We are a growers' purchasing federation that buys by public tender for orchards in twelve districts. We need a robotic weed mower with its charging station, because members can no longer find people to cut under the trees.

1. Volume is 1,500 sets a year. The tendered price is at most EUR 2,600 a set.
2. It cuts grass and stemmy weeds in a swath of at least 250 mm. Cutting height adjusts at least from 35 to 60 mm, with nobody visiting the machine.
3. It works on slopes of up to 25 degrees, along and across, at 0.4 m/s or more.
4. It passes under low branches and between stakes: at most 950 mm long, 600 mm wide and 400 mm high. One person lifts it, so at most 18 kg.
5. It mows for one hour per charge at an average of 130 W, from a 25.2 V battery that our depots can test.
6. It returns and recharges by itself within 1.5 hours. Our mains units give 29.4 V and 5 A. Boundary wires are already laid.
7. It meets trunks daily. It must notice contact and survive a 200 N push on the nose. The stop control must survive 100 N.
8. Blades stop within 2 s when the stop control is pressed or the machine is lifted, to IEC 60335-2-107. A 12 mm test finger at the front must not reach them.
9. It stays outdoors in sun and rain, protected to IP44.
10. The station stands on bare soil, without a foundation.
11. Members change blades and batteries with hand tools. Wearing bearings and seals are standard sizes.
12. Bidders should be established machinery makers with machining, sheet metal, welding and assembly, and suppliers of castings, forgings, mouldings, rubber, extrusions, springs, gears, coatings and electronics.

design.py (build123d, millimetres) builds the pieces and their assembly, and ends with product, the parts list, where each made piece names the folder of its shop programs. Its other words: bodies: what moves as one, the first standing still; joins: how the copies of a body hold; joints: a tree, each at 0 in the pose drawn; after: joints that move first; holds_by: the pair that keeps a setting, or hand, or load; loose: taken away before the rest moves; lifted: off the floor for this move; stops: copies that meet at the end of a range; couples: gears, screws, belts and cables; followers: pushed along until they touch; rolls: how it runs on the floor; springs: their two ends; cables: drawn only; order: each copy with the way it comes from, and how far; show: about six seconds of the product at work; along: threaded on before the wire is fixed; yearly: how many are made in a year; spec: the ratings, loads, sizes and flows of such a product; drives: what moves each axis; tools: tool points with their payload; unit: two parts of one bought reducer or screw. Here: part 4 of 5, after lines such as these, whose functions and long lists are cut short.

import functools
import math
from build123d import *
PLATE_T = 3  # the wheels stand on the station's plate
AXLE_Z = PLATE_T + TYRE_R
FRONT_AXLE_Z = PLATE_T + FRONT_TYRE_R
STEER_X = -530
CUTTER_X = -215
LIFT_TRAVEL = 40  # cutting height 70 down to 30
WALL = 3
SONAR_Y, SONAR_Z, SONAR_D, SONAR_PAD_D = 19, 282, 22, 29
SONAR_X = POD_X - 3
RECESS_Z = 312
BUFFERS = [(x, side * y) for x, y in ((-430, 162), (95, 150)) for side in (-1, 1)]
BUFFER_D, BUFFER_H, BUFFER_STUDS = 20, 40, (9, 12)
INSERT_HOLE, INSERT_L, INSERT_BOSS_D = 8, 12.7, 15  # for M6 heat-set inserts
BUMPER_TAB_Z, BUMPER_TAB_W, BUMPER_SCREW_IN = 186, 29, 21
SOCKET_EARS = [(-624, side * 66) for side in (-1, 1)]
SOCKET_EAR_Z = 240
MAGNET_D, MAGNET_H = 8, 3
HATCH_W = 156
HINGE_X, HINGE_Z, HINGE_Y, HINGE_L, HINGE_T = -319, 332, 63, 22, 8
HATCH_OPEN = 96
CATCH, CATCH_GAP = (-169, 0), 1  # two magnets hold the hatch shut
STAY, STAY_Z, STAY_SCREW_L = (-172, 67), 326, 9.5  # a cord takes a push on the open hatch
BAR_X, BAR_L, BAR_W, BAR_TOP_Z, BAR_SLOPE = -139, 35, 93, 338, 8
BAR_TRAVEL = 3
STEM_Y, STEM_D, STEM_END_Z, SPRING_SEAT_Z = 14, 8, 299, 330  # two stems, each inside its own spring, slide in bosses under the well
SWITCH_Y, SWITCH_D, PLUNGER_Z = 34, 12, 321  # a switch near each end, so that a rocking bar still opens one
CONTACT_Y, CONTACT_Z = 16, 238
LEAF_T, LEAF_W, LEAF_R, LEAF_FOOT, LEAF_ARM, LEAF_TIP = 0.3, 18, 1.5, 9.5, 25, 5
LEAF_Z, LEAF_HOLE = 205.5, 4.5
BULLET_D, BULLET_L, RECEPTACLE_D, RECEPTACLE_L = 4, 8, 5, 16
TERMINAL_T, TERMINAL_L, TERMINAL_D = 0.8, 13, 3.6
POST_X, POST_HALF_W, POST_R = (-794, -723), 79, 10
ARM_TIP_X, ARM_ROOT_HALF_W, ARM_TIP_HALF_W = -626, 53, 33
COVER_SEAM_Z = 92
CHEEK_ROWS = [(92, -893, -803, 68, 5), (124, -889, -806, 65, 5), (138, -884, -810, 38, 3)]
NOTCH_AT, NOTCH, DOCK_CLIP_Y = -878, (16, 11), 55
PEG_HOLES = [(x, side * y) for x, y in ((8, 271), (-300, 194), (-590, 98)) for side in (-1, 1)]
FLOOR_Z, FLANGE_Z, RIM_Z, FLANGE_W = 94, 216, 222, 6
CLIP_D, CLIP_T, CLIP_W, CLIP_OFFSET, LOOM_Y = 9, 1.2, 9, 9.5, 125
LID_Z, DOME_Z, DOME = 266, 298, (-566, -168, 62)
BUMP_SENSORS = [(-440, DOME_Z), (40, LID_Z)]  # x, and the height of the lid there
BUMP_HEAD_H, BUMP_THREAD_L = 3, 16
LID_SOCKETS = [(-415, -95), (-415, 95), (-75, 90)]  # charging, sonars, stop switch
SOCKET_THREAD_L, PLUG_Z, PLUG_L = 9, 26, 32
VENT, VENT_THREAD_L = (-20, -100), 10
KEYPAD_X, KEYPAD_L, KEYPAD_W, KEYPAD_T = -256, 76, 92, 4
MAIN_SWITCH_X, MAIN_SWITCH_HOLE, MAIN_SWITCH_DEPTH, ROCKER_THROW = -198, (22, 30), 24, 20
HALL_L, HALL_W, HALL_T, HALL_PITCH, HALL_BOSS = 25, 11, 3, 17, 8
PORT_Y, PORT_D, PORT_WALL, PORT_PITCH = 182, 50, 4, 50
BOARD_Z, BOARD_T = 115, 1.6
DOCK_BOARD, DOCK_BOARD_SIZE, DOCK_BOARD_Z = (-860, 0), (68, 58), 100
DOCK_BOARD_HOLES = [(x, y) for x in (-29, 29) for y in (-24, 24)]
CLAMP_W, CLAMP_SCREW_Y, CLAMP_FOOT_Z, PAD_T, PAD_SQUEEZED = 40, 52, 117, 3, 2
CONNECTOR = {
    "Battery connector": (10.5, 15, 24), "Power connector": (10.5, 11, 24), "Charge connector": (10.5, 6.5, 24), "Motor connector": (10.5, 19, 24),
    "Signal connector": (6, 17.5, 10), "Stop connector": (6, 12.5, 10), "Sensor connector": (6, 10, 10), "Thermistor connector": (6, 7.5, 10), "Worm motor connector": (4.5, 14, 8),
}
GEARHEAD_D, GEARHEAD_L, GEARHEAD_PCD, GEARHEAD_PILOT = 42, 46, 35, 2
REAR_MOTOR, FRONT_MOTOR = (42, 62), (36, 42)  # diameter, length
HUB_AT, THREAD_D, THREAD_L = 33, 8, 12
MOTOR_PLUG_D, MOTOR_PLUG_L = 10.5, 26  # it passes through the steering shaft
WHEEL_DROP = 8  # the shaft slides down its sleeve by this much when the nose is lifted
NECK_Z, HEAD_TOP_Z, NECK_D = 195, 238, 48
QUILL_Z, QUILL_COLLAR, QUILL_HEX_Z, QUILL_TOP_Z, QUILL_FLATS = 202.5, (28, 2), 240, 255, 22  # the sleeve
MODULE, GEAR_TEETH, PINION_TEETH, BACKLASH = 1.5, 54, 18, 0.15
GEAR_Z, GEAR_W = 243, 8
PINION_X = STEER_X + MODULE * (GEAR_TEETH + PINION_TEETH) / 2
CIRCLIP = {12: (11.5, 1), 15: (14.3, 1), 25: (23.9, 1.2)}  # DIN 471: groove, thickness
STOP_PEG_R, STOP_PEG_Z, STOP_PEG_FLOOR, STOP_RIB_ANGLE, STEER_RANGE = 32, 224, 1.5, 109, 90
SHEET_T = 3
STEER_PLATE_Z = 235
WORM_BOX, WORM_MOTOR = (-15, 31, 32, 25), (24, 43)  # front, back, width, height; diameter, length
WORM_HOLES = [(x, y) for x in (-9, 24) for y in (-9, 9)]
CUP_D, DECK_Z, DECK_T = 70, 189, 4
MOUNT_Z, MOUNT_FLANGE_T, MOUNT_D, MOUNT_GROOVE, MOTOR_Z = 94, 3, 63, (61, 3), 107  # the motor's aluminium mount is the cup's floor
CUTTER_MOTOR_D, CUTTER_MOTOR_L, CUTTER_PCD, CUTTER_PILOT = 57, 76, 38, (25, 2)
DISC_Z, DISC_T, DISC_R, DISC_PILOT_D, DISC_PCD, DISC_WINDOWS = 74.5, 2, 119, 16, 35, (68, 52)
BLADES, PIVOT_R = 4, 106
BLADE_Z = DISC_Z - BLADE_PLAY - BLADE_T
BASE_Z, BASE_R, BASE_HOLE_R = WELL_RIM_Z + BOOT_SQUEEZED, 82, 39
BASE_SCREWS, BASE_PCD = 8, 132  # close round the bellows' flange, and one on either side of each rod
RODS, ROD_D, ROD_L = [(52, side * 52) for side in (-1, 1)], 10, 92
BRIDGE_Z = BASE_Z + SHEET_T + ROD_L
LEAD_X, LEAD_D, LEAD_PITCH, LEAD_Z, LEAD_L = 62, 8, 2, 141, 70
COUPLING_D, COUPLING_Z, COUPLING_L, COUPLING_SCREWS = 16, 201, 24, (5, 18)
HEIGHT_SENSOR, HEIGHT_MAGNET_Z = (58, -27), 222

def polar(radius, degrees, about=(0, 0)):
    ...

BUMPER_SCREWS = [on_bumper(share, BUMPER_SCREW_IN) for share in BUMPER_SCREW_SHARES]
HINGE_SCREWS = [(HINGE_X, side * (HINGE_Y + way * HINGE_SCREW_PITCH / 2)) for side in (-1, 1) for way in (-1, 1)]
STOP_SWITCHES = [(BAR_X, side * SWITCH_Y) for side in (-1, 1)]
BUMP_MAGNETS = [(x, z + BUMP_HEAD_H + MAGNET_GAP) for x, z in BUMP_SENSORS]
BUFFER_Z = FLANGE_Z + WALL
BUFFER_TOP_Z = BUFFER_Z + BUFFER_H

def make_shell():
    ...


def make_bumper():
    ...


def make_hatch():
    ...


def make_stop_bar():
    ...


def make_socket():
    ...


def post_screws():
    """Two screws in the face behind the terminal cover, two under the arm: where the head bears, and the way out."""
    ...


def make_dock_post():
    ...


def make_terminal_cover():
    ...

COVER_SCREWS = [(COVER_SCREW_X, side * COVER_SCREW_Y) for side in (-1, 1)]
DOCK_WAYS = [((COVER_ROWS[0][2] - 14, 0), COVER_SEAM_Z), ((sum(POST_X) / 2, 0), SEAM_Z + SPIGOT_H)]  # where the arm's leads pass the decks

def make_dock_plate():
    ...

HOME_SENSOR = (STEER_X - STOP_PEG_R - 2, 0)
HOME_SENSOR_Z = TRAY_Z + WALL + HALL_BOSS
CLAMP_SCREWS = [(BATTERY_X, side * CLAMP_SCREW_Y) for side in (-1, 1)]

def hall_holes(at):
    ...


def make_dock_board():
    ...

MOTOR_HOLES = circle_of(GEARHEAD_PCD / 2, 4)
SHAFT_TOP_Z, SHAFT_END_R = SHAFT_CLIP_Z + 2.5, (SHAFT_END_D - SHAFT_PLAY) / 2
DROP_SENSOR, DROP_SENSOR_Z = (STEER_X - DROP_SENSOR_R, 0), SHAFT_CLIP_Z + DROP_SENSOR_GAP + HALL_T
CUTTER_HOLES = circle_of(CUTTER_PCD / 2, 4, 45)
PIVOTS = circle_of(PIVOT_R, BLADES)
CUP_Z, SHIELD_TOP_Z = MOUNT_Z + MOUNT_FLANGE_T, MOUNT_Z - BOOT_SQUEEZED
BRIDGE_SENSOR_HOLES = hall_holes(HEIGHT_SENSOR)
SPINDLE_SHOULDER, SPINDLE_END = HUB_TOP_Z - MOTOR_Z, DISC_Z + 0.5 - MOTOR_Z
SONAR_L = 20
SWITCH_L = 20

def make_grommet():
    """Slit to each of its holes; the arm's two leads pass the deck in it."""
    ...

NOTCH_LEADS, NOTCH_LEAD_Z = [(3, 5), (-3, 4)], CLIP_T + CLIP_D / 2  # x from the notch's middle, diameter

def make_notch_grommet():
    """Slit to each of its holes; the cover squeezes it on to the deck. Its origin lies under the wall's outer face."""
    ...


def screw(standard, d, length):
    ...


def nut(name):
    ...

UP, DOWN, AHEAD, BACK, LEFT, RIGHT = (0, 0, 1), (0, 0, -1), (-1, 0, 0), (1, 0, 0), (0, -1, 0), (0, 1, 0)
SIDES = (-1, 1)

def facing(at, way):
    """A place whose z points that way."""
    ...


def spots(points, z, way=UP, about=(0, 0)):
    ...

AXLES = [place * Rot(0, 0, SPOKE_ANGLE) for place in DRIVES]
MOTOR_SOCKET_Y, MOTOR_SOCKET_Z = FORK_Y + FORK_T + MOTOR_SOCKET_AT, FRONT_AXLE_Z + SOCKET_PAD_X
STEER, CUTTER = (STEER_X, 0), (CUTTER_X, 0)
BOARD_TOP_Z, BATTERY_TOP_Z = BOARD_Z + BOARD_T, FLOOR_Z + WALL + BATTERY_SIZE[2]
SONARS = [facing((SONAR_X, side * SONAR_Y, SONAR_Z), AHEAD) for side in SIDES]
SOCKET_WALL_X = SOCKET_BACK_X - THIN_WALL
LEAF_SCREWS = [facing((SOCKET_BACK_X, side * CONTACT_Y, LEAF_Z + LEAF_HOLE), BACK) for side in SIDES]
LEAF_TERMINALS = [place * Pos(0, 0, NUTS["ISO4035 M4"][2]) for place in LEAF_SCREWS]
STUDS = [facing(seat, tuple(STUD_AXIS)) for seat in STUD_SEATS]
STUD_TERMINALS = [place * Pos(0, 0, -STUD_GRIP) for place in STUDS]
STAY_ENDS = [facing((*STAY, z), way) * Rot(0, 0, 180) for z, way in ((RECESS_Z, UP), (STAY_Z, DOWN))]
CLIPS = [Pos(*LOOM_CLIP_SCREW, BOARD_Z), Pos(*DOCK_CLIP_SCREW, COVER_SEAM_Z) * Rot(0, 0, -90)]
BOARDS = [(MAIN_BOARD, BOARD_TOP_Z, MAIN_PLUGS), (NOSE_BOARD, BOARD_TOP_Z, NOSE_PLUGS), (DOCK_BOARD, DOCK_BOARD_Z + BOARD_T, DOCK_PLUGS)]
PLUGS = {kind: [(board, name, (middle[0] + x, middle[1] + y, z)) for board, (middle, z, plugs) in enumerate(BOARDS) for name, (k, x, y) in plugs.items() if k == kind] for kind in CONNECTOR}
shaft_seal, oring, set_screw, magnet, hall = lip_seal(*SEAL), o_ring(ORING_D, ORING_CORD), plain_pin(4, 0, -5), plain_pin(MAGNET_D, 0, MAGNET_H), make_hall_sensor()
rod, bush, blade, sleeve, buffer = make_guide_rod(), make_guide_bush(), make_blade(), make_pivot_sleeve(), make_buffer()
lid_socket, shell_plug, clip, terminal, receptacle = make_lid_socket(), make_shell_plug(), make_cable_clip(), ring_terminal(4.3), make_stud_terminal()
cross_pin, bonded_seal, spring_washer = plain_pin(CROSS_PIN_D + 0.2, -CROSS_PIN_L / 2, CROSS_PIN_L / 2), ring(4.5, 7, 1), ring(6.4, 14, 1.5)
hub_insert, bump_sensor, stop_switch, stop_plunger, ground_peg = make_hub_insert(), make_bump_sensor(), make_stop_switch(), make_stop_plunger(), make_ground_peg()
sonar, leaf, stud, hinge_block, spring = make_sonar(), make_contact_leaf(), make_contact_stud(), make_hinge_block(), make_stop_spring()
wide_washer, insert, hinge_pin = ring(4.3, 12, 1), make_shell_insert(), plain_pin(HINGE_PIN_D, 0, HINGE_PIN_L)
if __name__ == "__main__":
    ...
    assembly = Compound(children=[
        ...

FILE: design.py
        *[place * screw("TAPPING", 4.2, 16) for place in spots(CLAMP_SCREWS, CLAMP_FOOT_Z + WALL)],  # Clamp screw
        *[place * clip for place in CLIPS],  # Cable clip
        *[place * Pos(0, 0, 2 * CLIP_T) * screw("TAPPING", 3.5, 13) for place in CLIPS],  # Clip screw
        Pos(*HOME_SENSOR, HOME_SENSOR_Z) * hall,  # Hall sensor-1
        facing((CUTTER_X + HEIGHT_SENSOR[0], HEIGHT_SENSOR[1], BRIDGE_Z), DOWN) * hall,  # Hall sensor-2
        facing((*DROP_SENSOR, DROP_SENSOR_Z), DOWN) * hall,  # Hall sensor-3
        *[place * screw("TAPPING", 2.9, 9.5) for place in spots(hall_holes(HOME_SENSOR), HOME_SENSOR_Z + HALL_T) + spots(hall_holes(DROP_SENSOR), DROP_SENSOR_Z - HALL_T, DOWN)],  # Sensor screw
        *[place * screw("ISO7380", 3, 6) for place in spots(BRIDGE_SENSOR_HOLES, BRIDGE_Z - HALL_T, DOWN, CUTTER)],  # Height sensor screw

        Pos(STEER_X - STOP_PEG_R, 0, STOP_PEG_Z + STOP_PEG_FLOOR) * magnet,  # Magnet-1
        Pos(CUTTER_X + HEIGHT_SENSOR[0], HEIGHT_SENSOR[1], HEIGHT_MAGNET_Z - MAGNET_H) * magnet,  # Magnet-2
        *[Pos(x, 0, z) * magnet for x, z in BUMP_MAGNETS],  # Magnet
        *[Pos(*CATCH, z) * magnet for z in (RECESS_Z - MAGNET_H, RECESS_Z + CATCH_GAP)],  # Magnet
        # shell
        Location() * make_shell(),  # Shell-1
        *[place * insert for place in spots(BUFFERS, BUFFER_TOP_Z, DOWN)],  # Shell insert
        *[place * buffer for place in spots(BUFFERS, BUFFER_Z)],  # Buffer
        *[place * spring_washer for place in spots(BUFFERS, FLANGE_Z, DOWN)],  # Buffer washer
        *[place * nut("ISO4032 M6") for place in spots(BUFFERS, FLANGE_Z - 1.5, DOWN)],  # Buffer nut
        Location() * make_bumper(),  # Bumper-1
        *[place * screw("TAPPING", 3.5, 13) for place in spots(BUMPER_SCREWS, BUMPER_TAB_Z - WALL, DOWN)],  # Bumper screw
        *[place * sonar for place in SONARS],  # Sonar
        Location() * make_socket(),  # Socket-1
        *[place * screw("TAPPING", 4.2, 16) for place in spots(SOCKET_EARS, SOCKET_EAR_Z - WALL, DOWN)],  # Socket screw
        *[facing((SOCKET_WALL_X, side * CONTACT_Y, LEAF_Z), AHEAD) * leaf for side in SIDES],  # Contact leaf
        *[facing((SOCKET_WALL_X - LEAF_T, side * CONTACT_Y, LEAF_Z + LEAF_HOLE), AHEAD) * screw("ISO7380", 4, 12) for side in SIDES],  # Leaf screw
        *[place * nut("ISO4035 M4") for place in LEAF_SCREWS],  # Leaf nut
        *[place * terminal for place in LEAF_TERMINALS],  # Leaf terminal
        *[place * Pos(0, 0, TERMINAL_T) * nut("ISO10511 M4") for place in LEAF_TERMINALS],  # Leaf lock nut
        Location() * make_hatch(),  # Hatch-1
        *[Pos(HINGE_X, side * HINGE_Y, RECESS_Z) * hinge_block for side in SIDES],  # Hinge block
        *[facing((HINGE_X, side * (HATCH_W / 2 - 0.5), HINGE_Z), (0, -side, 0)) * hinge_pin for side in SIDES],  # Hinge pin
        *[place * screw("ISO7380", 3, 8) for place in spots(HINGE_SCREWS, RECESS_Z - WALL, DOWN)],  # Hinge screw
        *[place * terminal for place in STAY_ENDS],  # Stay eyelet
        *[place * Pos(0, 0, TERMINAL_T) * screw("TAPPING", 4.2, STAY_SCREW_L) for place in STAY_ENDS],  # Stay screw
        Location() * make_stop_bar(),  # Stop bar-1
        *[Pos(BAR_X, side * STEM_Y, RECESS_Z) * spring for side in SIDES],  # Stop spring
        *[facing((BAR_X, side * STEM_Y, STEM_END_Z), DOWN) * wide_washer for side in SIDES],  # Stem washer
        *[facing((BAR_X, side * STEM_Y, STEM_END_Z - 1), DOWN) * screw("TAPPING", 4.2, 16) for side in SIDES],  # Stem screw
        *[place * stop_switch for place in spots(STOP_SWITCHES, RECESS_Z)],  # Stop switch
        *[place * stop_plunger for place in spots(STOP_SWITCHES, RECESS_Z)],  # Stop plunger
        *[place * nut("ISO4035 M12x1") for place in spots(STOP_SWITCHES, RECESS_Z - WALL, DOWN)],  # Switch nut
        # station
        Location() * make_dock_plate(),  # Dock plate-1
        Location() * make_dock_post(),  # Dock post-1
        *[facing(at, way) * screw("TAPPING", 3.5, 13) for at, way in post_screws()],  # Post screw
        *[place * stud for place in STUDS],  # Contact stud
        *[place * receptacle for place in STUD_TERMINALS],  # Stud terminal
        Pos(*DOCK_WAYS[0][0], COVER_SEAM_Z) * make_grommet(),  # Grommet-1
        Pos(NOTCH_AT, CHEEK_ROWS[0][3], COVER_SEAM_Z) * make_notch_grommet(),  # Notch grommet-1
        Pos(*DOCK_BOARD, DOCK_BOARD_Z) * make_dock_board(),  # Dock board-1
        *[place * screw("TAPPING", 2.9, 9.5) for place in spots(DOCK_BOARD_HOLES, DOCK_BOARD_Z + BOARD_T, UP, DOCK_BOARD)],  # Dock board screw
        Location() * make_terminal_cover(),  # Terminal cover-1
        *[place * screw("TAPPING", 4.2, 16) for place in spots(COVER_SCREWS, COVER_SEAM_Z + WALL)],  # Cover screw
        *[place * ground_peg for place in spots(PEG_HOLES, PLATE_T)],  # Ground peg
    ])


# ================================================================ product
def some(name, *numbers):
    return [f"{name}-{n}" for n in numbers]


def upto(name, last, first=1):
    return some(name, *range(first, last + 1))


def made(name, material, finish, **more):
    return {name: {"folder": name.lower().replace(" ", "_"), "material": material, "finish": finish, **more}}


def bought(what, *names, **more):
    return {name: {"bought": what, **more} for name in names}


def holes(d, pitch, points, start, end):
    return [{"male": False, "d": d, "pitch": pitch, "from": [*at, start], "to": [*at, end]} for at in points]


def outside_thread(d, pitch, start, end):
    return [{"male": True, "d": d, "pitch": pitch, "from": [0, 0, start], "to": [0, 0, end]}]


def put(copies, way=None, travel=30, **more):
    return {"put": [copies] if isinstance(copies, str) else copies, **({"from": way, "travel": travel} if way else {}), **more}


def group(name, *steps):
    return {"group": name, "steps": list(steps)}


def plugs_on(board):
    return [f"{kind}-{k + 1}" for kind, places in PLUGS.items() for k, place in enumerate(places) if place[0] == board]


def turning_with_wheel(k):
    """Drive k: 1 left, 2 right, 3 front."""
    own = ["Front gearmotor shaft-1", "Front wheel-1", "Front tyre-1"] if k == 3 else [f"Rear gearmotor shaft-{k}", f"Rear wheel-{k}", f"Rear tyre-{k}"]
    return [*own, *some("Axle bearing inner", 2 * k - 1, 2 * k), *(f"{name}-{k}" for name in ("Axle", "Axle pin", "Hub insert", "Wheel washer", "Wheel nut"))]


def drive_steps(k, name):
    out = RIGHT if k == 2 else LEFT
    inward, motor = [-v for v in out], "Front gearmotor" if k == 3 else "Rear gearmotor"
    bearing = lambda n: [f"Axle bearing inner-{n}", f"Axle bearing outer-{n}"]
    return group(
        name, put(f"Axle-{k}"), put(bearing(2 * k - 1), inward, 10), put(bearing(2 * k), out, 55),
        put([f"{motor}-{k % 3 or 1}", f"{motor} shaft-{k % 3 or 1}"], inward, 25), put(f"Axle pin-{k}", list((AXLES[k - 1] * Pos(1, 0, 0)).position - AXLES[k - 1].position), 20),
        put(f"Drive flange-{k}", out, 80), put(upto("Screw seal", 4 * k, 4 * k - 3), out, 20), put(upto("Gearmotor screw", 4 * k, 4 * k - 3), out, 50), put(f"Axle seal-{k}", out, 45), put(f"Flange O-ring-{k}", inward, 115),
    )


def wheel_steps(k, wheel, tyre):
    out = RIGHT if k == 2 else LEFT
    return [group(wheel, put(f"Hub insert-{k}"), put(wheel, out, 50), put(tyre, [-v for v in out], 50)), put(f"@{wheel}", out, 70), put(f"Wheel washer-{k}", out, 25), put(f"Wheel nut-{k}", out, 25)]


def plug_top(board, name):
    kind, x, y = BOARDS[board][2][name]
    return BOARDS[board][0][0] + x, BOARDS[board][0][1] + y, BOARDS[board][1] + CONNECTOR[kind][2]


def cable(d, colour, start, *points, body="chassis"):
    """Through points (x, y, z), each with its direction if that is fixed; a name among them changes the body."""
    stops = []
    for point in (start, *points):
        if isinstance(point, str):
            body = point
        else:
            stops.append((body, *(point if len(point) == 2 else (point, None))))
    heading = lambda k: list(((Vector(stops[k + 1][1]) - Vector(stops[k][1])).normalized() + (Vector(stops[k][1]) - Vector(stops[k - 1][1])).normalized()).normalized())
    return {"d": d, "finish": f"{colour} rubber", "through": [[on, list(at), list(way or heading(k))] for k, (on, at, way) in enumerate(stops)]}


def into(board, name, aside=0):
    x, y, z = plug_top(board, name)
    return (x, y + aside, z), DOWN


def under_socket(k):
    return (*LID_SOCKETS[k], LID_Z - SOCKET_THREAD_L), DOWN


def into_plug(k, aside=0):
    x, y = LID_SOCKETS[k]
    return (x + PLUG_L, y + aside, LID_Z + PLUG_Z), AHEAD


def service_loop(k, lane):
    """Two leads turn back into plug k; the slack lets the shell be lifted to reach it."""
    x, y = LID_SOCKETS[k]
    out, z, r = math.copysign(1, y), LID_Z + PLUG_Z, 17 + 1.5 * lane
    return ((x - 45, y + out * (17 + r), z), BACK), ((x + PLUG_L + 12, y + out * (17 + r), z), BACK), ((x + PLUG_L + 12 + r, y + out * 17, z), (0, -out, 0)), ((x + PLUG_L + 12, y + out * (17 - r), z), AHEAD), into_plug(k, out * (17 - r))


def through_clip(aside):
    return [((CUTTER_X + way * CLIP_W, LOOM_Y + aside, BOARD_Z + CLIP_T + CLIP_D / 2), BACK) for way in (-1, 1)]


def stay_cord():
    """It lies folded under the shut hatch, and is taut when the hatch is open."""
    low, high = (Vector(STAY[0] - HINGE_X, 0, z - HINGE_Z) for z in (RECESS_Z, STAY_Z))
    taut, r = (high.rotate(Axis.Y, -HATCH_OPEN) - low).length, (STAY_Z - RECESS_Z - TERMINAL_D) / 2
    fold, middle = STAY[0] - (taut - math.pi * r) / 2, (RECESS_Z + STAY_Z) / 2
    at = lambda x, rise: (x, STAY[1], middle + rise)
    return cable(1.5, "black", (at(STAY[0] - TERMINAL_L, -r), AHEAD), (at(fold, -r), AHEAD), (at(fold - r, 0), UP), "hatch", (at(STAY[0] - TERMINAL_L, r), BACK))


def out_of_station(k):
    """Through the clip and the grommet, and down the plinth's far side."""
    (aside, d), z = NOTCH_LEADS[k], COVER_SEAM_Z + NOTCH_LEAD_Z
    x, ground = NOTCH_AT + aside, PLATE_T + d / 2
    return ((NOTCH_AT + 0.75 * aside, DOCK_CLIP_Y - 2, z), RIGHT), ((x, 63, z), RIGHT), ((x, 69, z), RIGHT), ((x + 10, 86, z - 20), (0.5, 0, -1)), ((x + 28, 86, ground + 20), DOWN), ((x + 28, 104, ground), RIGHT)


def over_cup(aside, z, plug, *points):
    """The cutter motor's two cables loop over the cup, with slack for the lift."""
    x, y = CUTTER_X - 14 + aside, -14
    return ((x, y, MOTOR_Z + CUTTER_MOTOR_L), UP), ((x, y, 208), UP), "chassis", ((x + 4, -75, z), LEFT), *points, into(0, plug)


REAR_GEARMOTOR = "brushless motor 24 V 30 W with planetary gearbox 42 mm, 81:1, Hall sensors, 8 mm shaft with cross hole"
FRONT_GEARMOTOR = "brushless motor 24 V 25 W with planetary gearbox 42 mm, 53:1, Hall sensors, 8 mm shaft with cross hole"
STEERING_MOTOR = "DC motor 24 V 8 W with worm gearbox, 45 rpm, 1 N m, Hall encoder"
LIFT_GEARMOTOR = "DC motor 24 V 4 W with worm gearbox, 90 rpm, 0.15 N m, Hall encoder"
CUTTER_MOTOR = "brushless motor 57 mm, 24 V 150 W, 3000 rpm, Hall sensors and winding thermistor"
MAIN_SWITCH = "sealed rocker switch IP65, snap-in 30x22, 28 V 20 A"
LEAD_SET = "lead screw Tr8x2 with flange nut"
STOP_SWITCH = "sealed push switch M12 IP67, two break contacts, 30 V 2 A, opens at 1.5 of 4 mm"
STAINLESS = {"finish": "stainless steel"}
WHITE, GREY, BLACK = "#f3efe9 plastic", "#7f7b88 plastic", "#1e1e21 plastic"
REAR_MOTOR_END = PORT_Y - GEARHEAD_L - REAR_MOTOR[1]
WORM_END = WORM_BOX[1] + WORM_MOTOR[1]
PLUNGERS = ("plunger", "plunger 2")
SHOW_RUN = 900

product = {
    "name": "Three-wheel-drive robotic weed mower with charging station",
    "yearly": 1500,
    "pieces": {
        **made("Shell", "ASA", WHITE), **made("Hatch", "ASA", "#eeeef0 plastic"), **made("Stop bar", "ASA", "#a5252b plastic"), **made("Bumper", "PP", BLACK), **made("Socket", "PA6-GF30", BLACK),
        **made("Tub", "ABS", "#2b2c30 plastic"), **made("Lid", "ABS", "#2b2c30 plastic"), **made("Battery clamp", "ABS", "#2b2c30 plastic"), **made("Battery pad", "foam", "dark grey foam"),
        **made("Rear wheel", "PA6-GF30", "#70737f plastic"), **made("Front wheel", "PA6-GF30", "#70737f plastic"), **made("Rear tyre", "rubber NR", "black rubber"), **made("Front tyre", "rubber NR", "black rubber"), **made("Hub insert", "brass C360", "brass"),
        **made("Drive flange", "PA6-GF30", BLACK), **made("Motor cover", "PA6-GF30", BLACK), **made("Axle", "stainless steel 303", "stainless steel"),
        **made("Fork", "mild steel S235", "zinc steel"), **made("Head tube", "aluminium 6061-T6", "aluminium"), **made("Steering sleeve", "brass C360", "brass"), **made("Clutch hub", "stainless steel 303", "stainless steel"),
        **made("Steering shaft", "stainless steel 303", "stainless steel"), **made("Steering gear", "acetal (POM)", "white plastic"), **made("Pinion", "brass C360", "brass"),
        **made("Steering plate", "aluminium 5052-H32", "aluminium"), **made("Base ring", "mild steel S235", "zinc steel"), **made("Bridge", "aluminium 5052-H32", "aluminium"),
        **made("Guide rod", "stainless steel 303", "stainless steel"), **made("Coupling", "brass C360", "brass"), **made("Cutter cup", "PA6-GF30", BLACK), **made("Bellows", "rubber EPDM", "black rubber"),
        **made("Motor mount", "aluminium 6061-T6", "aluminium"), **made("Blade shield", "aluminium 5052-H32", "black anodised aluminium"),
        **made("Cutter hub", "aluminium 6061-T6", "aluminium"), **made("Cutter disc", "mild steel S235", "zinc steel"), **made("Blade", "stainless steel 420", "stainless steel"), **made("Pivot sleeve", "stainless steel 303", "stainless steel"),
        **made("Hinge block", "aluminium 6063-T6", "black anodised aluminium"), **made("Stop spring", "stainless steel 304", "stainless steel"), **made("Contact leaf", "phosphor bronze", "nickel", flexible=True), **made("Contact stud", "brass C360", "nickel"),
        **made("Main board", "FR4", "green"), **made("Nose board", "FR4", "green"), **made("Dock board", "FR4", "green"),
        **made("Dock plate", "PP", "#8a8692 plastic"), **made("Dock post", "ASA", GREY), **made("Terminal cover", "ASA", GREY),
        **bought(REAR_GEARMOTOR, "Rear gearmotor", finish="steel", grams=720, threads=holes(4, 0.7, MOTOR_HOLES, 0, -10)), **bought(REAR_GEARMOTOR, "Rear gearmotor shaft", finish="steel", grams=14),
        **bought(FRONT_GEARMOTOR, "Front gearmotor", finish="steel", grams=520, threads=holes(4, 0.7, MOTOR_HOLES, 0, -10)), **bought(FRONT_GEARMOTOR, "Front gearmotor shaft", finish="steel", grams=14),
        **bought(STEERING_MOTOR, "Steering motor", finish="zinc", grams=170, threads=holes(3, 0.5, WORM_HOLES, 0, -7)), **bought(STEERING_MOTOR, "Steering motor shaft", finish="steel", grams=10),
        **bought(LIFT_GEARMOTOR, "Lift motor", finish="zinc", grams=170, threads=holes(3, 0.5, WORM_HOLES, 0, -7)), **bought(LIFT_GEARMOTOR, "Lift motor shaft", finish="steel", grams=10),
        **bought(CUTTER_MOTOR, "Cutter motor", finish="aluminium", grams=700, threads=holes(4, 0.7, CUTTER_HOLES, 0, 11)), **bought(CUTTER_MOTOR, "Cutter rotor", finish="steel", grams=280, threads=holes(4, 0.7, [(0, 0)], SPINDLE_END, SPINDLE_END + 12)),
        **bought(LEAD_SET, "Lead screw", finish="stainless steel", material="stainless steel 304", grams=23), **bought(LEAD_SET, "Lead nut", finish="brass", material="brass", grams=12),
        **bought("BEARING 6901-2RS", "Axle bearing inner", "Axle bearing outer"),
        **bought("BEARING 6805-2RS", "Steering bearing inner", "Steering bearing outer"),
        **bought("radial shaft seal 12x22x5 NBR", "Axle seal", "Spindle seal", finish="black rubber", material="rubber NBR", grams=3), **bought("radial shaft seal 20x37x7 NBR", "Steering seal", finish="black rubber", material="rubber NBR", grams=7),
        **bought("ORING 52x2", "Flange O-ring"), **bought("closed-cell EPDM foam cord 4.5 mm, joined to a ring", "Lid seal", finish="black foam", material="foam", grams=15),
        **bought("bonded seal M4, 4.5x7x1 stainless", "Screw seal", finish="stainless steel", material="stainless steel 304", grams=0.1),
        **bought("flanged plain bearing 10x12x9, steel-backed PTFE", "Guide bush", finish="steel", material="mild steel S235", grams=3),
        **bought("coiled spring pin ISO 8750 3x14", "Axle pin", finish="steel", material="spring steel", grams=0.6), **bought("wave washer 25x31x0.3, 1.5 high when free", "Wave washer", finish="steel", material="spring steel", grams=0.5),
        **{name: {"bought": f"circlip DIN 471 {d}x{CIRCLIP[d][1]}", "finish": "blackened steel", "material": "spring steel", "grams": grams} for name, d, grams in (("Circlip", 25, 1.9), ("Shaft circlip", 15, 0.7), ("Pinion circlip", 12, 0.5))},
        **bought("support ring DIN 988 15x21x1.5", "Drop washer", finish="steel", material="spring steel", grams=2), **bought("ring magnet NdFeB 30x15x3, magnetised along its axis", "Ring magnet", finish="nickel", grams=12),
        **bought("tolerance ring 12x6, corrugated stainless spring steel, slips at 2 N m", "Clutch ring", finish="stainless steel", material="stainless spring steel 301", grams=0.3),
        **bought("conical spring washer DIN 6796 M6 stainless", "Buffer washer", finish="stainless steel", material="stainless spring steel 301", grams=1.4),
        **bought("waisted rubber buffer 20x40, two studs M6", "Buffer", finish="black rubber", material="rubber NR", grams=24, threads=outside_thread(6, 1, BUFFER_H, BUFFER_H + BUFFER_STUDS[0]) + outside_thread(6, 1, 0, -BUFFER_STUDS[1])),
        **bought("lithium-ion battery pack 7S2P 25.2 V 6 Ah with protection board and thermistor", "Battery", finish="#1f5fbf plastic", grams=820),
        **bought("sealed keypad with display, start key and Bluetooth module, 5 V, self-adhesive", "Keypad", finish="dark grey plastic", material="PC", grams=55),
        **bought(MAIN_SWITCH, "Main switch", finish=BLACK, material="PA6", grams=14), **bought(MAIN_SWITCH, "Switch rocker", finish="red plastic", material="PA6", grams=2),
        **bought("Hall switch M12x1.5 IP67 with gasket, 5 V, open collector, on at 42 and off at 36 mT", "Bump sensor", finish=BLACK, material="PBT-GF30", grams=6, threads=outside_thread(12, 1.5, 0, -BUMP_THREAD_L)),
        **bought("flange-mount Hall switch 5 V, open collector, threshold programmable from 2 to 50 mT", "Hall sensor", finish=BLACK, material="PBT-GF30", grams=3), **bought("MAGNET 8x3", "Magnet"),
        **bought("waterproof ultrasonic sensor 40 kHz 5 V in rubber sleeve", "Sonar", finish="#26242c rubber", material="rubber EPDM", grams=14),
        **bought(STOP_SWITCH, "Stop switch", finish=BLACK, grams=6, threads=outside_thread(SWITCH_D, 1, 0, -12)), **bought(STOP_SWITCH, "Stop plunger", finish="red plastic", grams=1),
        **bought("Mini-Fit Plus header and plug, 4 ways, 13 A", "Power connector", finish="white plastic", material="PA6", grams=4), **bought("Mini-Fit Plus header and plug, 8 ways, 13 A", "Motor connector", finish="white plastic", material="PA6", grams=7),
        **bought("JST XH header and plug, 6 ways, 3 A", "Signal connector", finish="white plastic", material="PA6", grams=1), **bought("JST XH header and plug, 3 ways, 3 A", "Sensor connector", finish="white plastic", material="PA6", grams=1),
        **bought("Mini-Fit Plus header and plug, 6 ways, 13 A", "Battery connector", finish="white plastic", material="PA6", grams=5), **bought("Mini-Fit Plus header and plug, 2 ways, 13 A", "Charge connector", finish="white plastic", material="PA6", grams=2),
        **bought("JST XH header and plug, 4 ways, 3 A", "Stop connector", finish="white plastic", material="PA6", grams=1), **bought("JST XH header and plug, 2 ways, 3 A", "Thermistor connector", finish="white plastic", material="PA6", grams=1),
        **bought("JST PH header and plug, 6 ways, 2 A", "Worm motor connector", finish="white plastic", material="PA6", grams=1),
        # charging has 4 ways of 12 A, the sonars 8 ways and the stop switch 3, each coded differently; they are drawn alike
        **bought("M12 panel connector IP67 with gasket and leads, fixing thread M12x1.5", "Lid socket", finish="nickel", material="brass", grams=14, threads=outside_thread(12, 1.5, 0, -SOCKET_THREAD_L) + outside_thread(12, 1, 7, 15)),
        **bought("angled M12 plug IP67, moulded on its leads", "Shell plug", finish=BLACK, material="PA6", grams=16, threads=holes(12, 1, [(0, 0)], 7, 15)),
        **bought("nylon P-clip 8 mm", "Cable clip", finish=BLACK, material="PA6", grams=0.7),
        **bought("ring terminal M4, 1.5 mm2", "Leaf terminal", "Stay eyelet", finish="nickel", material="copper", grams=0.7), **bought("bullet receptacle 4 mm, 1.5 mm2, 15 A", "Stud terminal", finish="nickel", material="copper", grams=0.9),
        **bought("membrane vent plug M12x1.5 with gasket", "Vent", finish=BLACK, material="PA6", grams=2, threads=outside_thread(12, 1.5, 0, -VENT_THREAD_L)),
        **bought("snap-in panel socket IP67 in a rubber body, 8 ways, 3 A, with a plugged lead to the motor", "Motor socket", finish="black rubber", material="rubber EPDM", grams=5),
        **bought("slim push-in plug IP67, 8 ways, 3 A, moulded on its cable", "Motor plug", finish=BLACK, material="PA6", grams=4),
        **bought("slit cable grommet 12 mm, two holes 2.6, EPDM", "Grommet", finish="black rubber", material="rubber EPDM", grams=1), **bought("slit cable entry grommet 16x11, holes 5 and 4, EPDM", "Notch grommet", finish="black rubber", material="rubber EPDM", grams=1.3),
        **bought("ground screw peg 12x180 with 42 mm head", "Ground peg", finish="#16162a plastic", material="PA6", grams=25),
        **bought("slit cable sealing plug 5x12 EPDM", "Shaft plug", finish="black rubber", material="rubber EPDM", grams=1),
        **bought("washer DIN 9021 M4 stainless", "Stem washer", finish="stainless steel", material="stainless steel 304", grams=0.8),
        **bought("serrated lock washer 4.1x14 stainless", "Hub washer", finish="stainless steel", material="stainless steel 304", grams=1),
        # Screws, nuts and washers are A2 stainless. Machine screws without a lock nut carry a locking patch, which isn't drawn
        **{name: {"bought": size, **STAINLESS} for size, names in {
            "TAPPING 4.2x9.5": ["Stay screw"], "TAPPING 4.2x16": ["Lid screw", "Base ring screw", "Clamp screw", "Socket screw", "Cover screw", "Stem screw"], "TAPPING 4.2x19": ["Flange screw"],
            "TAPPING 3.5x13": ["Steering plate screw", "Board screw", "Post screw", "Bumper screw", "Clip screw"], "TAPPING 2.9x9.5": ["Sensor screw", "Dock board screw", "Lead nut screw"],
            "ISO4762 M4x25": ["Cutter motor screw"], "ISO4762 M4x30": ["Gearmotor screw"], "ISO4762 M5x10": ["Fork screw"], "ISO4026 M4x5": ["Pinion set screw", "Coupling set screw"],
            "ISO7380 M3x6": ["Height sensor screw"], "ISO7380 M3x8": ["Worm motor screw", "Hinge screw"], "ISO7380 M4x10": ["Hub screw"], "ISO7380 M4x12": ["Leaf screw"],
            "ISO7380 M5x8": ["Disc screw"], "ISO7380 M5x12": ["Rod screw", "Pivot screw", "Shield screw"],
            "ISO10511 M4": ["Leaf lock nut"], "ISO7040 M5": ["Pivot nut"], "ISO4032 M6": ["Buffer nut"], "ISO7040 M8": ["Wheel nut"],
            "ISO4035 M4": ["Leaf nut"], "ISO4035 M12x1.5": ["Panel nut"], "ISO4035 M12x1": ["Switch nut"],
            "ISO7089 M8": ["Wheel washer"],
        }.items() for name in names},
        **bought("heat-set insert M6x12.7, 8.7 over the knurl, for a hole of 8.0", "Shell insert", finish="brass", material="brass", grams=3, threads=holes(6, 1, [(0, 0)], 0, -INSERT_L)),
        **bought("hinge pin 3x30, knurled at one end", "Hinge pin", finish="stainless steel", material="stainless steel 304", grams=1.7),
    },
    # The shell floats on its buffers: 5 mm to a bump signal, 15 mm head on to the socket's stop ribs, and 11 to 18 mm the other ways to tyres or tub; here it is part of the chassis
    "bodies": {
        "chassis": ["Tub-1"],
        "left wheel": turning_with_wheel(1), "right wheel": turning_with_wheel(2), "front wheel": turning_with_wheel(3),
        "steering head": ["Steering sleeve-1", "Steering gear-1", "Wave washer-1", "Circlip-1", "Magnet-1", *upto("Steering bearing inner", 2)],
        "fork": ["Fork-1", "Steering shaft-1", "Drop washer-1", "Ring magnet-1", "Shaft circlip-1", "Shaft plug-1", "Motor cover-1", "Motor socket-1", "Motor plug-1", "Front gearmotor-1", "Drive flange-3", "Axle seal-3", *upto("Fork screw", 4),
                 *some("Axle bearing outer", 5, 6), *some("Flange O-ring", 3, 4), *upto("Screw seal", 12, 9), *upto("Gearmotor screw", 12, 9), *upto("Flange screw", 12, 9)],
        "pinion": ["Pinion-1", "Clutch hub-1", "Clutch ring-1", "Pinion circlip-1", "Pinion set screw-1", "Steering motor shaft-1"],
        "carrier": ["Cutter cup-1", "Motor mount-1", "Cutter motor-1", "Spindle seal-1", "Blade shield-1", "Lead nut-1", "Magnet-2", *upto("Guide bush", 4), *upto("Lead nut screw", 2), *upto("Screw seal", 16, 13), *upto("Cutter motor screw", 4), *upto("Shield screw", 4)],
        "lead screw": ["Lead screw-1", "Coupling-1", "Lift motor shaft-1", *upto("Coupling set screw", 2)],
        "cutter": ["Cutter rotor-1", "Cutter hub-1", "Hub washer-1", "Hub screw-1", "Cutter disc-1", *upto("Disc screw", 4), *(copy for name in ("Pivot sleeve", "Pivot screw", "Pivot nut") for copy in upto(name, BLADES))],
        **{f"blade {k + 1}": [f"Blade-{k + 1}"] for k in range(BLADES)},
        "hatch": ["Hatch-1", "Magnet-6", "Stay eyelet-2", "Stay screw-2", *upto("Hinge pin", 2)],
        "stop bar": ["Stop bar-1", *upto("Stem washer", 2), *upto("Stem screw", 2)],
        "plunger": ["Stop plunger-1"], "plunger 2": ["Stop plunger-2"], "rocker": ["Switch rocker-1"],
        "station": ["Dock plate-1", "Dock post-1", "Terminal cover-1", "Dock board-1", *upto("Post screw", 4), "Cable clip-2", "Clip screw-2", "Grommet-1", "Notch grommet-1", *upto("Ground peg", len(PEG_HOLES)),
                    *(copy for name in ("Contact stud", "Stud terminal") for copy in upto(name, 2)), *upto("Dock board screw", 4), *upto("Cover screw", 2), *plugs_on(2)],
    },
    "joins": [
        *([f"Axle bearing inner-{n}", f"Axle-{(n + 1) // 2}", "press"] for n in range(1, 7)), *([f"Axle bearing outer-{n}", f"Drive flange-{(n + 1) // 2}", "press"] for n in range(1, 7)),
        *([f"Axle seal-{k}", f"Drive flange-{k}", "press"] for k in (1, 2, 3)), *([f"Axle pin-{k}", f"Axle-{k}", "press"] for k in (1, 2, 3)),
        *([f"Axle pin-{k}", shaft, "press"] for k, shaft in enumerate((*upto("Rear gearmotor shaft", 2), "Front gearmotor shaft-1"), 1)),
        *([f"Rear tyre-{k}", f"Rear wheel-{k}", "press"] for k in (1, 2)), ["Front tyre-1", "Front wheel-1", "press"],  # stretched over the lip on to the keys
        *([wheel, f"Hub insert-{k}", "overmould"] for k, wheel in enumerate((*upto("Rear wheel", 2), "Front wheel-1"), 1)), ["Cutter cup-1", "Motor mount-1", "overmould"],
        *([f"Steering bearing inner-{k}", "Steering sleeve-1", "press"] for k in (1, 2)), *([f"Steering bearing outer-{k}", "Head tube-1", "press"] for k in (1, 2)),
        ["Steering seal-1", "Head tube-1", "press"], ["Head tube-1", "Tub-1", "glue"],
        ["Spindle seal-1", "Motor mount-1", "press"], ["Motor socket-1", "Motor cover-1", "snap"], ["Motor plug-1", "Motor socket-1", "press"], ["Shaft plug-1", "Steering shaft-1", "press"],
        ["Circlip-1", "Steering sleeve-1", "snap"], ["Shaft circlip-1", "Steering shaft-1", "snap"], ["Pinion circlip-1", "Clutch hub-1", "snap"], ["Clutch ring-1", "Clutch hub-1", "press"], ["Pinion-1", "Clutch ring-1", "press"],
        ["Main switch-1", "Lid-1", "snap"], ["Grommet-1", "Dock plate-1", "snap"], *([copy, "Dock plate-1", "rests"] for copy in upto("Ground peg", len(PEG_HOLES))),
        *([f"Contact stud-{k}", "Dock post-1", "press"] for k in (1, 2)), *([f"Stud terminal-{k}", f"Contact stud-{k}", "press"] for k in (1, 2)),
        *([bush, "Cutter cup-1", "glue"] for bush in upto("Guide bush", 4)),  # bonded on two mandrels, which line them up
        ["Magnet-1", "Steering gear-1", "press"], ["Magnet-2", "Cutter cup-1", "glue"], *([copy, "Shell-1", "glue"] for copy in upto("Magnet", 5, 3)), ["Magnet-6", "Hatch-1", "glue"],
        *([copy, "Shell-1", "press"] for copy in upto("Shell insert", 4)),  # knurled, and melted in
        *([copy, "Shell-1", "snap"] for copy in upto("Sonar", 2)), *([pin, "Hatch-1", "press"] for pin in upto("Hinge pin", 2)), ["Keypad-1", "Lid-1", "glue"], ["Battery pad-1", "Battery clamp-1", "glue"],
        *([copy, f"{name} board-1", "solder"] for board, name in enumerate(("Main", "Nose", "Dock")) for copy in plugs_on(board)),
    ],
    "joints": [
        {"name": "station", "type": "slide", "on": "chassis", "moves": "station", "at": [ARM_TIP_X, 0, CONTACT_Z], "axis": AHEAD, "range": [0, SHOW_RUN], "loose": True},
        *({"name": f"{name} wheel", "type": "hinge", "on": "chassis", "moves": f"{name} wheel", "at": [0, side * (PORT_Y + HUB_AT), AXLE_Z], "axis": RIGHT} for name, side in (("left", -1), ("right", 1))),
        {"name": "steering", "type": "hinge", "on": "chassis", "moves": "steering head", "at": [*STEER, NECK_Z], "axis": UP, "range": [-STEER_RANGE, STEER_RANGE]},
        {"name": "wheel drop", "type": "slide", "on": "steering head", "moves": "fork", "at": [*STEER, QUILL_HEX_Z], "axis": DOWN, "range": [0, WHEEL_DROP], "holds_by": "load", "lifted": True, "after": {"station": SHOW_RUN}},  # the ground holds it up
        {"name": "pinion", "type": "hinge", "on": "chassis", "moves": "pinion", "at": [PINION_X, 0, GEAR_Z], "axis": UP},
        {"name": "front wheel", "type": "hinge", "on": "fork", "moves": "front wheel", "at": [*STEER, FRONT_AXLE_Z], "axis": RIGHT},
        {"name": "lift", "type": "slide", "on": "chassis", "moves": "carrier", "at": [CUTTER_X + RODS[0][0], 0, DECK_Z], "axis": UP, "range": [-LIFT_TRAVEL, 0]},
        {"name": "lead screw", "type": "hinge", "on": "chassis", "moves": "lead screw", "at": [CUTTER_X + LEAD_X, 0, COUPLING_Z], "axis": UP},
        {"name": "cutter", "type": "hinge", "on": "carrier", "moves": "cutter", "at": [*CUTTER, DISC_Z], "axis": UP},
        *({"name": f"blade {k + 1}", "type": "hinge", "on": "cutter", "moves": f"blade {k + 1}", "at": [CUTTER_X + x, y, BLADE_Z], "axis": UP, "holds_by": "load"} for k, (x, y) in enumerate(PIVOTS)),  # flung out as the cutter runs
        {"name": "hatch", "type": "hinge", "on": "chassis", "moves": "hatch", "at": [HINGE_X, 0, HINGE_Z], "axis": LEFT, "range": [0, HATCH_OPEN], "holds_by": "hand"},  # shut, two magnets hold it; open, it rests past centre
        {"name": "stop bar", "type": "slide", "on": "chassis", "moves": "stop bar", "at": [BAR_X, 0, RECESS_Z], "axis": DOWN, "range": [0, BAR_TRAVEL]},
        *({"name": name, "type": "slide", "on": "chassis", "moves": name, "at": [*at, RECESS_Z], "axis": DOWN, "range": [0, BAR_TRAVEL]} for name, at in zip(PLUNGERS, STOP_SWITCHES)),
        {"name": "main switch", "type": "hinge", "on": "chassis", "moves": "rocker", "at": [MAIN_SWITCH_X, 0, DOME_Z], "axis": BACK, "range": [0, ROCKER_THROW], "after": {"hatch": 90}, "holds_by": ["Switch rocker-1", "Main switch-1"]},
    ],
    "stops": [
        {"joint": "hatch", "at": 0, "between": ["Hatch-1", "Shell-1"]}, {"joint": "hatch", "at": HATCH_OPEN, "between": ["Hatch-1", "Hinge block-1"]},
        {"joint": "stop bar", "at": 0, "between": ["Stem washer-1", "Shell-1"]}, {"joint": "stop bar", "at": BAR_TRAVEL, "between": ["Stop bar-1", "Shell-1"]},
        {"joint": "wheel drop", "at": 0, "between": ["Steering shaft-1", "Steering sleeve-1"]}, {"joint": "wheel drop", "at": WHEEL_DROP, "between": ["Drop washer-1", "Steering sleeve-1"]},
    ],
    "couples": [
        {"follows": "pinion", "drive": "steering", "ratio": -GEAR_TEETH / PINION_TEETH, "between": ["Pinion-1", "Steering gear-1"]},
        {"follows": "lead screw", "drive": "lift", "ratio": -360 / LEAD_PITCH, "between": ["Lead screw-1", "Lead nut-1"], "unit": True},
    ],
    "followers": [{"joint": name, "between": [f"Stop plunger-{k}", "Stop bar-1"], "toward": -1} for k, name in enumerate(PLUNGERS, 1)],
    "springs": [
        *({"copy": f"Stop spring-{k + 1}", "from": ["chassis", [BAR_X, side * STEM_Y, RECESS_Z]], "to": ["stop bar", [BAR_X, side * STEM_Y, SPRING_SEAT_Z]]} for k, side in enumerate(SIDES)),
        {"copy": "Bellows-1", "from": ["chassis", [*CUTTER, BASE_Z]], "to": ["carrier", [*CUTTER, SHIELD_TOP_Z]]},
    ],
    # Peaks are what the drivers' current limits give. A 30 degree climb asks 5.1 N m of each rear wheel and 1.5 N m of the front wheel.
    "drives": [
        *({"joint": f"{name} wheel", "by": [f"Rear gearmotor-{k}", f"Rear gearmotor shaft-{k}"], "rated": 5.8, "peak": 9, "speed": 222} for k, name in ((1, "left"), (2, "right"))),
        {"joint": "front wheel", "by": ["Front gearmotor-1", "Front gearmotor shaft-1"], "rated": 3.1, "peak": 5.7, "speed": 340},
        {"joint": "steering", "by": ["Steering motor-1", "Steering motor shaft-1"], "rated": 2.8, "peak": 4.9, "speed": 90},
        {"joint": "lift", "by": ["Lift motor-1", "Lift motor shaft-1"], "rated": 150, "peak": 240, "speed": 3},
        {"joint": "cutter", "by": ["Cutter motor-1", "Cutter rotor-1"], "rated": 0.47, "peak": 0.8, "speed": 14400},
    ],
    "tools": [{"on": "Cutter disc-1", "at": [*CUTTER, BLADE_Z], "payload_kg": 0}],
    "rolls": {"along": BACK, "wheels": [["left wheel", "Rear tyre-1"], ["right wheel", "Rear tyre-2"], ["front wheel", "Front tyre-1"]]},
    # Rails: battery, 25.2 V, 15 A fuse -> main switch under the hatch -> VBAT. VBAT -> stop relay -> VM, 25.2 V, 8 A in rough grass, held to 12 A. VBAT -> step-down -> 5 V, 1 A -> 3.3 V, 0.3 A.
    # Station: mains unit (left out), 29.4 V 5 A -> dock board, 7.5 A fuse -> studs -> leaves -> lid socket 1 -> diode -> the battery's side of the main switch. The dock board also drives the boundary loop.
    # Wheel motors (rear 1.6 A, front 1.35 A): a DRV8313 each on VM, whose comparator chops at 2.5 A over a shunt; the controller reads their faults and resets them. Phases and Hall sensors share one cable and an 8-way plug.
    # The front motor's cable has a second, sealed plug on the motor's cover, slim enough to pass through the steering shaft.
    # Cutter motor (7 A): three MOSFET half bridges on VM, each with a shunt, an amplifier and a comparator that chops at 12 A; its thermistor has a cable of its own.
    # All four brake by pulsing their low sides within those limits, also with the relay open; a diode returns the energy to the battery.
    # Steering motor (0.4 A, 0.7 A peak) and lift motor (0.18 A, 0.3 A peak): a DRV8871 each on VM; motor and encoder share a 6-way plug of a series that fits no other socket. Their worms hold them without power.
    # Two stop switches in series, through lid socket 3: one break contact of each lies in the relay's coil and cuts VM; the others go to the controller, which keeps the relay open until the keypad starts it again.
    # Lift sensor (Hall sensor 3, over the ring magnet): when the front wheel drops 3 mm, or the cable breaks, a transistor opens the relay, and the controller brakes the cutter. A tilt sensor is on the main board.
    # Rear bump sensor: it also opens when the shell rises 2.3 mm. On its signal the controller brakes the cutter, and leaves the wheels their power.
    # Sonars (through lid socket 2), keypad, height, lift and rear bump sensors: 5 V, to the main board. Boundary coils, steering home and front bump sensors: nose board, 6-way cable to the main board.
    "cables": [
        cable(5, "red", ((0, 13, BATTERY_TOP_Z), UP), ((-21, 13, 174), AHEAD), ((-42, 13, BATTERY_TOP_Z), DOWN), into(0, "battery")),
        *(cable(5, "black", ((-8, side * REAR_MOTOR_END, AXLE_Z + 10), (0, -side, 0)), ((-8, side * 53, 159), UP), ((-25, side * 80, 186), (-0.5, side, 0)), ((-42, side * 104, 158), DOWN), into(0, name)) for name, side in (("left", -1), ("right", 1))),
        cable(3, "black", ((STEER_X, MOTOR_SOCKET_Y + 4, FRONT_AXLE_Z + 21.5), RIGHT), ((STEER_X, MOTOR_SOCKET_Y + 29, FRONT_AXLE_Z + 16.5), (0, 1, -0.4)), body="fork"),
        cable(5, "black", ((STEER_X, MOTOR_SOCKET_Y, MOTOR_SOCKET_Z + MOTOR_PLUG_L), UP), ((STEER_X, 62, 158), (0, -1, 0.15)), (STEER_X, 29, 165), ((STEER_X, 0, 192), UP), ((STEER_X, 0, SHAFT_TOP_Z + 1.5), UP),
              "chassis", ((STEER_X + 19, 0, 290), BACK), (-465, 24, 278), (-420, 40, 254), (-375, 78, 228), (-295, 124, 165), *through_clip(2), ((-150, 122, 162), (1, 0, 0.6)), into(0, "front"), body="fork"),

        cable(6, "black", *over_cup(0, 238, "cutter", (-190, -108, 215), (-135, -80, 190)), body="carrier"),
        cable(3, "grey", *over_cup(7, 230, "heat", (-185, -96, 208), (-140, -76, 204), (-118, -30, 186)), body="carrier"),
        cable(4, "grey", ((PINION_X + WORM_END, 0, STEER_PLATE_Z - WORM_BOX[3] / 2), BACK), (-365, 28, 206), (-295, 106, 152), *through_clip(-2.5), ((-152, 102, 148), (1, -0.5, 0.6)), into(0, "steering")),
        cable(4, "grey", ((CUTTER_X + LEAD_X + WORM_END, 0, BRIDGE_Z + SHEET_T + WORM_BOX[3] / 2), BACK), (-56, 22, 230), (-90, 55, 190), into(0, "lift")),
        cable(3, "grey", ((CUTTER_X + HEIGHT_SENSOR[0] + HALL_W / 2, HEIGHT_SENSOR[1], BRIDGE_Z - HALL_T / 2 - 0.2), BACK), (-122, -18, 208), into(0, "height")),
        cable(4, "grey", (plug_top(1, "main"), UP), (-295, -96, 165), (-150, -100, 162), into(0, "nose")),
        cable(3, "grey", ((HOME_SENSOR[0], HALL_L / 2, HOME_SENSOR_Z + HALL_T / 2), RIGHT), (-560, 33, 223), (-540, 47, 227), (-480, 47, 226), (-400, 47, 222), (-356, 50, 190), into(1, "home")),
        # from the lid, with slack to tilt it up and reach the boards' plugs
        cable(4, "grey", ((KEYPAD_X + 18, -25, DOME_Z - 10), DOWN), (-200, -38, 254), (-128, -52, 250), (-76, -62, 228), (-78, -40, 186), into(0, "keypad")),
        cable(6, "red", ((MAIN_SWITCH_X, -8, DOME_Z - MAIN_SWITCH_DEPTH), DOWN), (-186, -26, 248), (-130, -32, 250), (-70, -38, 242), (-44, -28, 196), into(0, "switch")),
        cable(3, "grey", ((DROP_SENSOR[0], HALL_L / 2, DROP_SENSOR_Z - HALL_T / 2), RIGHT), (-530, 36, 274), (-470, 44, 266), (-400, 52, 254), (-300, 74, 244), (-160, 82, 236), (-70, 72, 205), into(0, "drop")),
        cable(3, "grey", ((BUMP_SENSORS[0][0], 0, BUMP_SENSORS[0][1] - BUMP_THREAD_L), DOWN), (-415, -8, 262), (-335, -20, 240), (-325, -38, 185), into(1, "bump")),
        cable(3, "grey", ((BUMP_SENSORS[1][0], 0, BUMP_SENSORS[1][1] - BUMP_THREAD_L), DOWN), (62, -22, 226), (52, -58, 214), (5, -30, 206), (-24, 20, 198), into(0, "bump")),
        cable(5, "red", under_socket(0), (-385, -112, 222), (-300, -134, 180), (-150, -126, 180), into(0, "charge")),
        cable(4, "grey", under_socket(1), (-388, 110, 226), (-300, 112, 206), (-160, 92, 202), (-122, 42, 170), into(0, "sonars")),
        cable(3, "grey", under_socket(2), (-55, 112, 225), (5, 122, 212), (30, 85, 206), (-14, 60, 200), into(0, "stop")),
        # on the shell
        *(cable(2.6, colour, (tuple((place * Pos(TERMINAL_L, 0, TERMINAL_D / 2)).position), UP), (-600, side * 10 - 14, 256), (-585, side * 3 - 60, 279), (-530, side * 2 - 108, 288), *service_loop(0, -side))
          for side, place, colour in zip(SIDES, LEAF_TERMINALS, ("black", "red"))),
        *(cable(2.6, "grey", ((SONAR_X + SONAR_L, side * SONAR_Y, SONAR_Z), BACK), (-594 - side * 4, 34 + side * 10, 281), (-570, side * 3 + 76, 282), (-520, side * 2 + 112, 288), *service_loop(1, side)) for side in SIDES),
        cable(3, "grey", ((BAR_X, -SWITCH_Y, RECESS_Z - SWITCH_L), DOWN), ((BAR_X, 0, 276), RIGHT), ((BAR_X - 3, SWITCH_Y, RECESS_Z - SWITCH_L), UP)),
        cable(3, "grey", ((BAR_X + 3, SWITCH_Y, RECESS_Z - SWITCH_L), DOWN), ((BAR_X + 18, SWITCH_Y, 277), BACK), (-45, 36, 280), ((-8, 64, 288), RIGHT), into_plug(2)),
        stay_cord(),
        # in the station
        *(cable(2.6, colour, ((plug_top(2, "arm")[0], side * 2, plug_top(2, "arm")[2]), UP), ((-827, side * 2, 137), BACK), ((DOCK_WAYS[0][0][0], side * 2, 124), DOWN), ((DOCK_WAYS[0][0][0], side * 2, COVER_SEAM_Z - 4), DOWN), ((-787, side * 2, 62), BACK),
                ((DOCK_WAYS[1][0][0], side * 2, 92), UP), ((DOCK_WAYS[1][0][0], side * 2, DOCK_WAYS[1][1] + 2), UP), (-756, side * 14, 210), ((POST_X[1] - 6, side * CONTACT_Y, CONTACT_Z), BACK), ((POST_X[1] + 6, side * CONTACT_Y, CONTACT_Z), BACK),
                (tuple((place * Pos(0, 0, -RECEPTACLE_L)).position), BACK), body="station") for side, place, colour in zip(SIDES, STUD_TERMINALS, ("black", "red"))),
        cable(5, "black", (plug_top(2, "supply"), UP), (-881, 12.5, 136.5), (-879, 23, 141), (-877, 33, 136.5), ((NOTCH_AT + 2, 37.5, 125.5), DOWN), ((NOTCH_AT + 2, 37.5, 114), DOWN), (NOTCH_AT + 2, 42, 102.4), *out_of_station(0), body="station"),
        cable(4, "green", (plug_top(2, "loop"), UP), (-890, -2, 128), (-893, 16, 125), (-885, 32, 106), *out_of_station(1), body="station"),
    ],
    "order": [
        put("Tub-1"),
        drive_steps(1, "left drive"), put("@left drive", LEFT, 120), put(upto("Flange screw", 4), LEFT, 70),
        drive_steps(2, "right drive"), put("@right drive", RIGHT, 120), put(upto("Flange screw", 8, 5), RIGHT, 70),
        # the lower bearing is pressed on by its inner ring and in by its outer; the upper one by both rings, with the sleeve backed from below
        group("sleeve", put("Steering sleeve-1"), put(["Steering bearing inner-1", "Steering bearing outer-1"], UP, 60)),
        group("head tube", put("Head tube-1"), put("@sleeve", DOWN, 65), put(["Steering bearing inner-2", "Steering bearing outer-2"], UP), put("Steering seal-1", DOWN)),
        put("@head tube", DOWN, 60),
        put("Hall sensor-1", UP), put(upto("Sensor screw", 2), UP),
        group("clutch", put("Clutch hub-1"), put("Clutch ring-1", in_place="opened"), put("Pinion-1", DOWN, 15), put("Pinion circlip-1", DOWN, 10)),
        group("steering drive", put(["Steering motor-1", "Steering motor shaft-1"]), put("Steering plate-1", UP), put(upto("Worm motor screw", 4), UP), put("@clutch", UP), put("Pinion set screw-1", [*polar(1, 180 / PINION_TEETH), 0], 12)),
        put("@steering drive", UP, 50), put(upto("Steering plate screw", 4), UP),
        group(
            "fork", put("Fork-1"), put("Steering shaft-1", UP), put(upto("Fork screw", 4), DOWN, 20), drive_steps(3, "front drive"), put("@front drive", LEFT, 130),
            group("motor cover", put("Motor cover-1"), put("Motor socket-1", UP, 15), put("Flange O-ring-4", LEFT, 10)), put("@motor cover", RIGHT, 100), put(upto("Flange screw", 12, 9), LEFT, 70), *wheel_steps(3, "Front wheel-1", "Front tyre-1"),
        ),
        group("steering gear", put("Steering gear-1"), put("Magnet-1", UP, 35)), put("@steering gear", UP, 45), put("Wave washer-1", UP, 15), put("Circlip-1", UP, 15),
        # The sleeve's bore and hexagon and the seal's lip are greased for life before the shaft goes in (lithium grease with MoS2 on PAO oil, NLGI 1, safe on NBR, ABS and POM).
        # The fork must then fall to its stop by its own weight, with the chassis tilted 30 degrees each way
        put("@fork", DOWN, 190), put("Drop washer-1", UP, 15), put("Ring magnet-1", UP, 15), put("Shaft circlip-1", UP, 15), put("Motor plug-1", UP, 15), put("Shaft plug-1", UP, 20),
        put("Bellows-1", UP, 150), group("guides", put("Base ring-1"), put(upto("Guide rod", 2), UP), put(upto("Rod screw", 2), DOWN, 20)), put("@guides", UP, 110), put(upto("Base ring screw", BASE_SCREWS), UP, 120),
        group(
            "carrier", put("Motor mount-1"), put("Cutter cup-1", UP), put("Spindle seal-1", DOWN, 15), put(upto("Guide bush", 2), DOWN, 15), put(upto("Guide bush", 4, 3), UP, 15), put("Magnet-2", UP, 10),
            put(["Lead nut-1", "Lead screw-1"], UP, 90), put(upto("Lead nut screw", 2), UP, 45), put(["Cutter motor-1", "Cutter rotor-1"], UP, 150), put(upto("Screw seal", 16, 13), DOWN, 20), put(upto("Cutter motor screw", 4), DOWN, 45),
        ),
        put("@carrier", UP, 170), put("Blade shield-1", DOWN, 100), put(upto("Shield screw", 4), DOWN, 45),
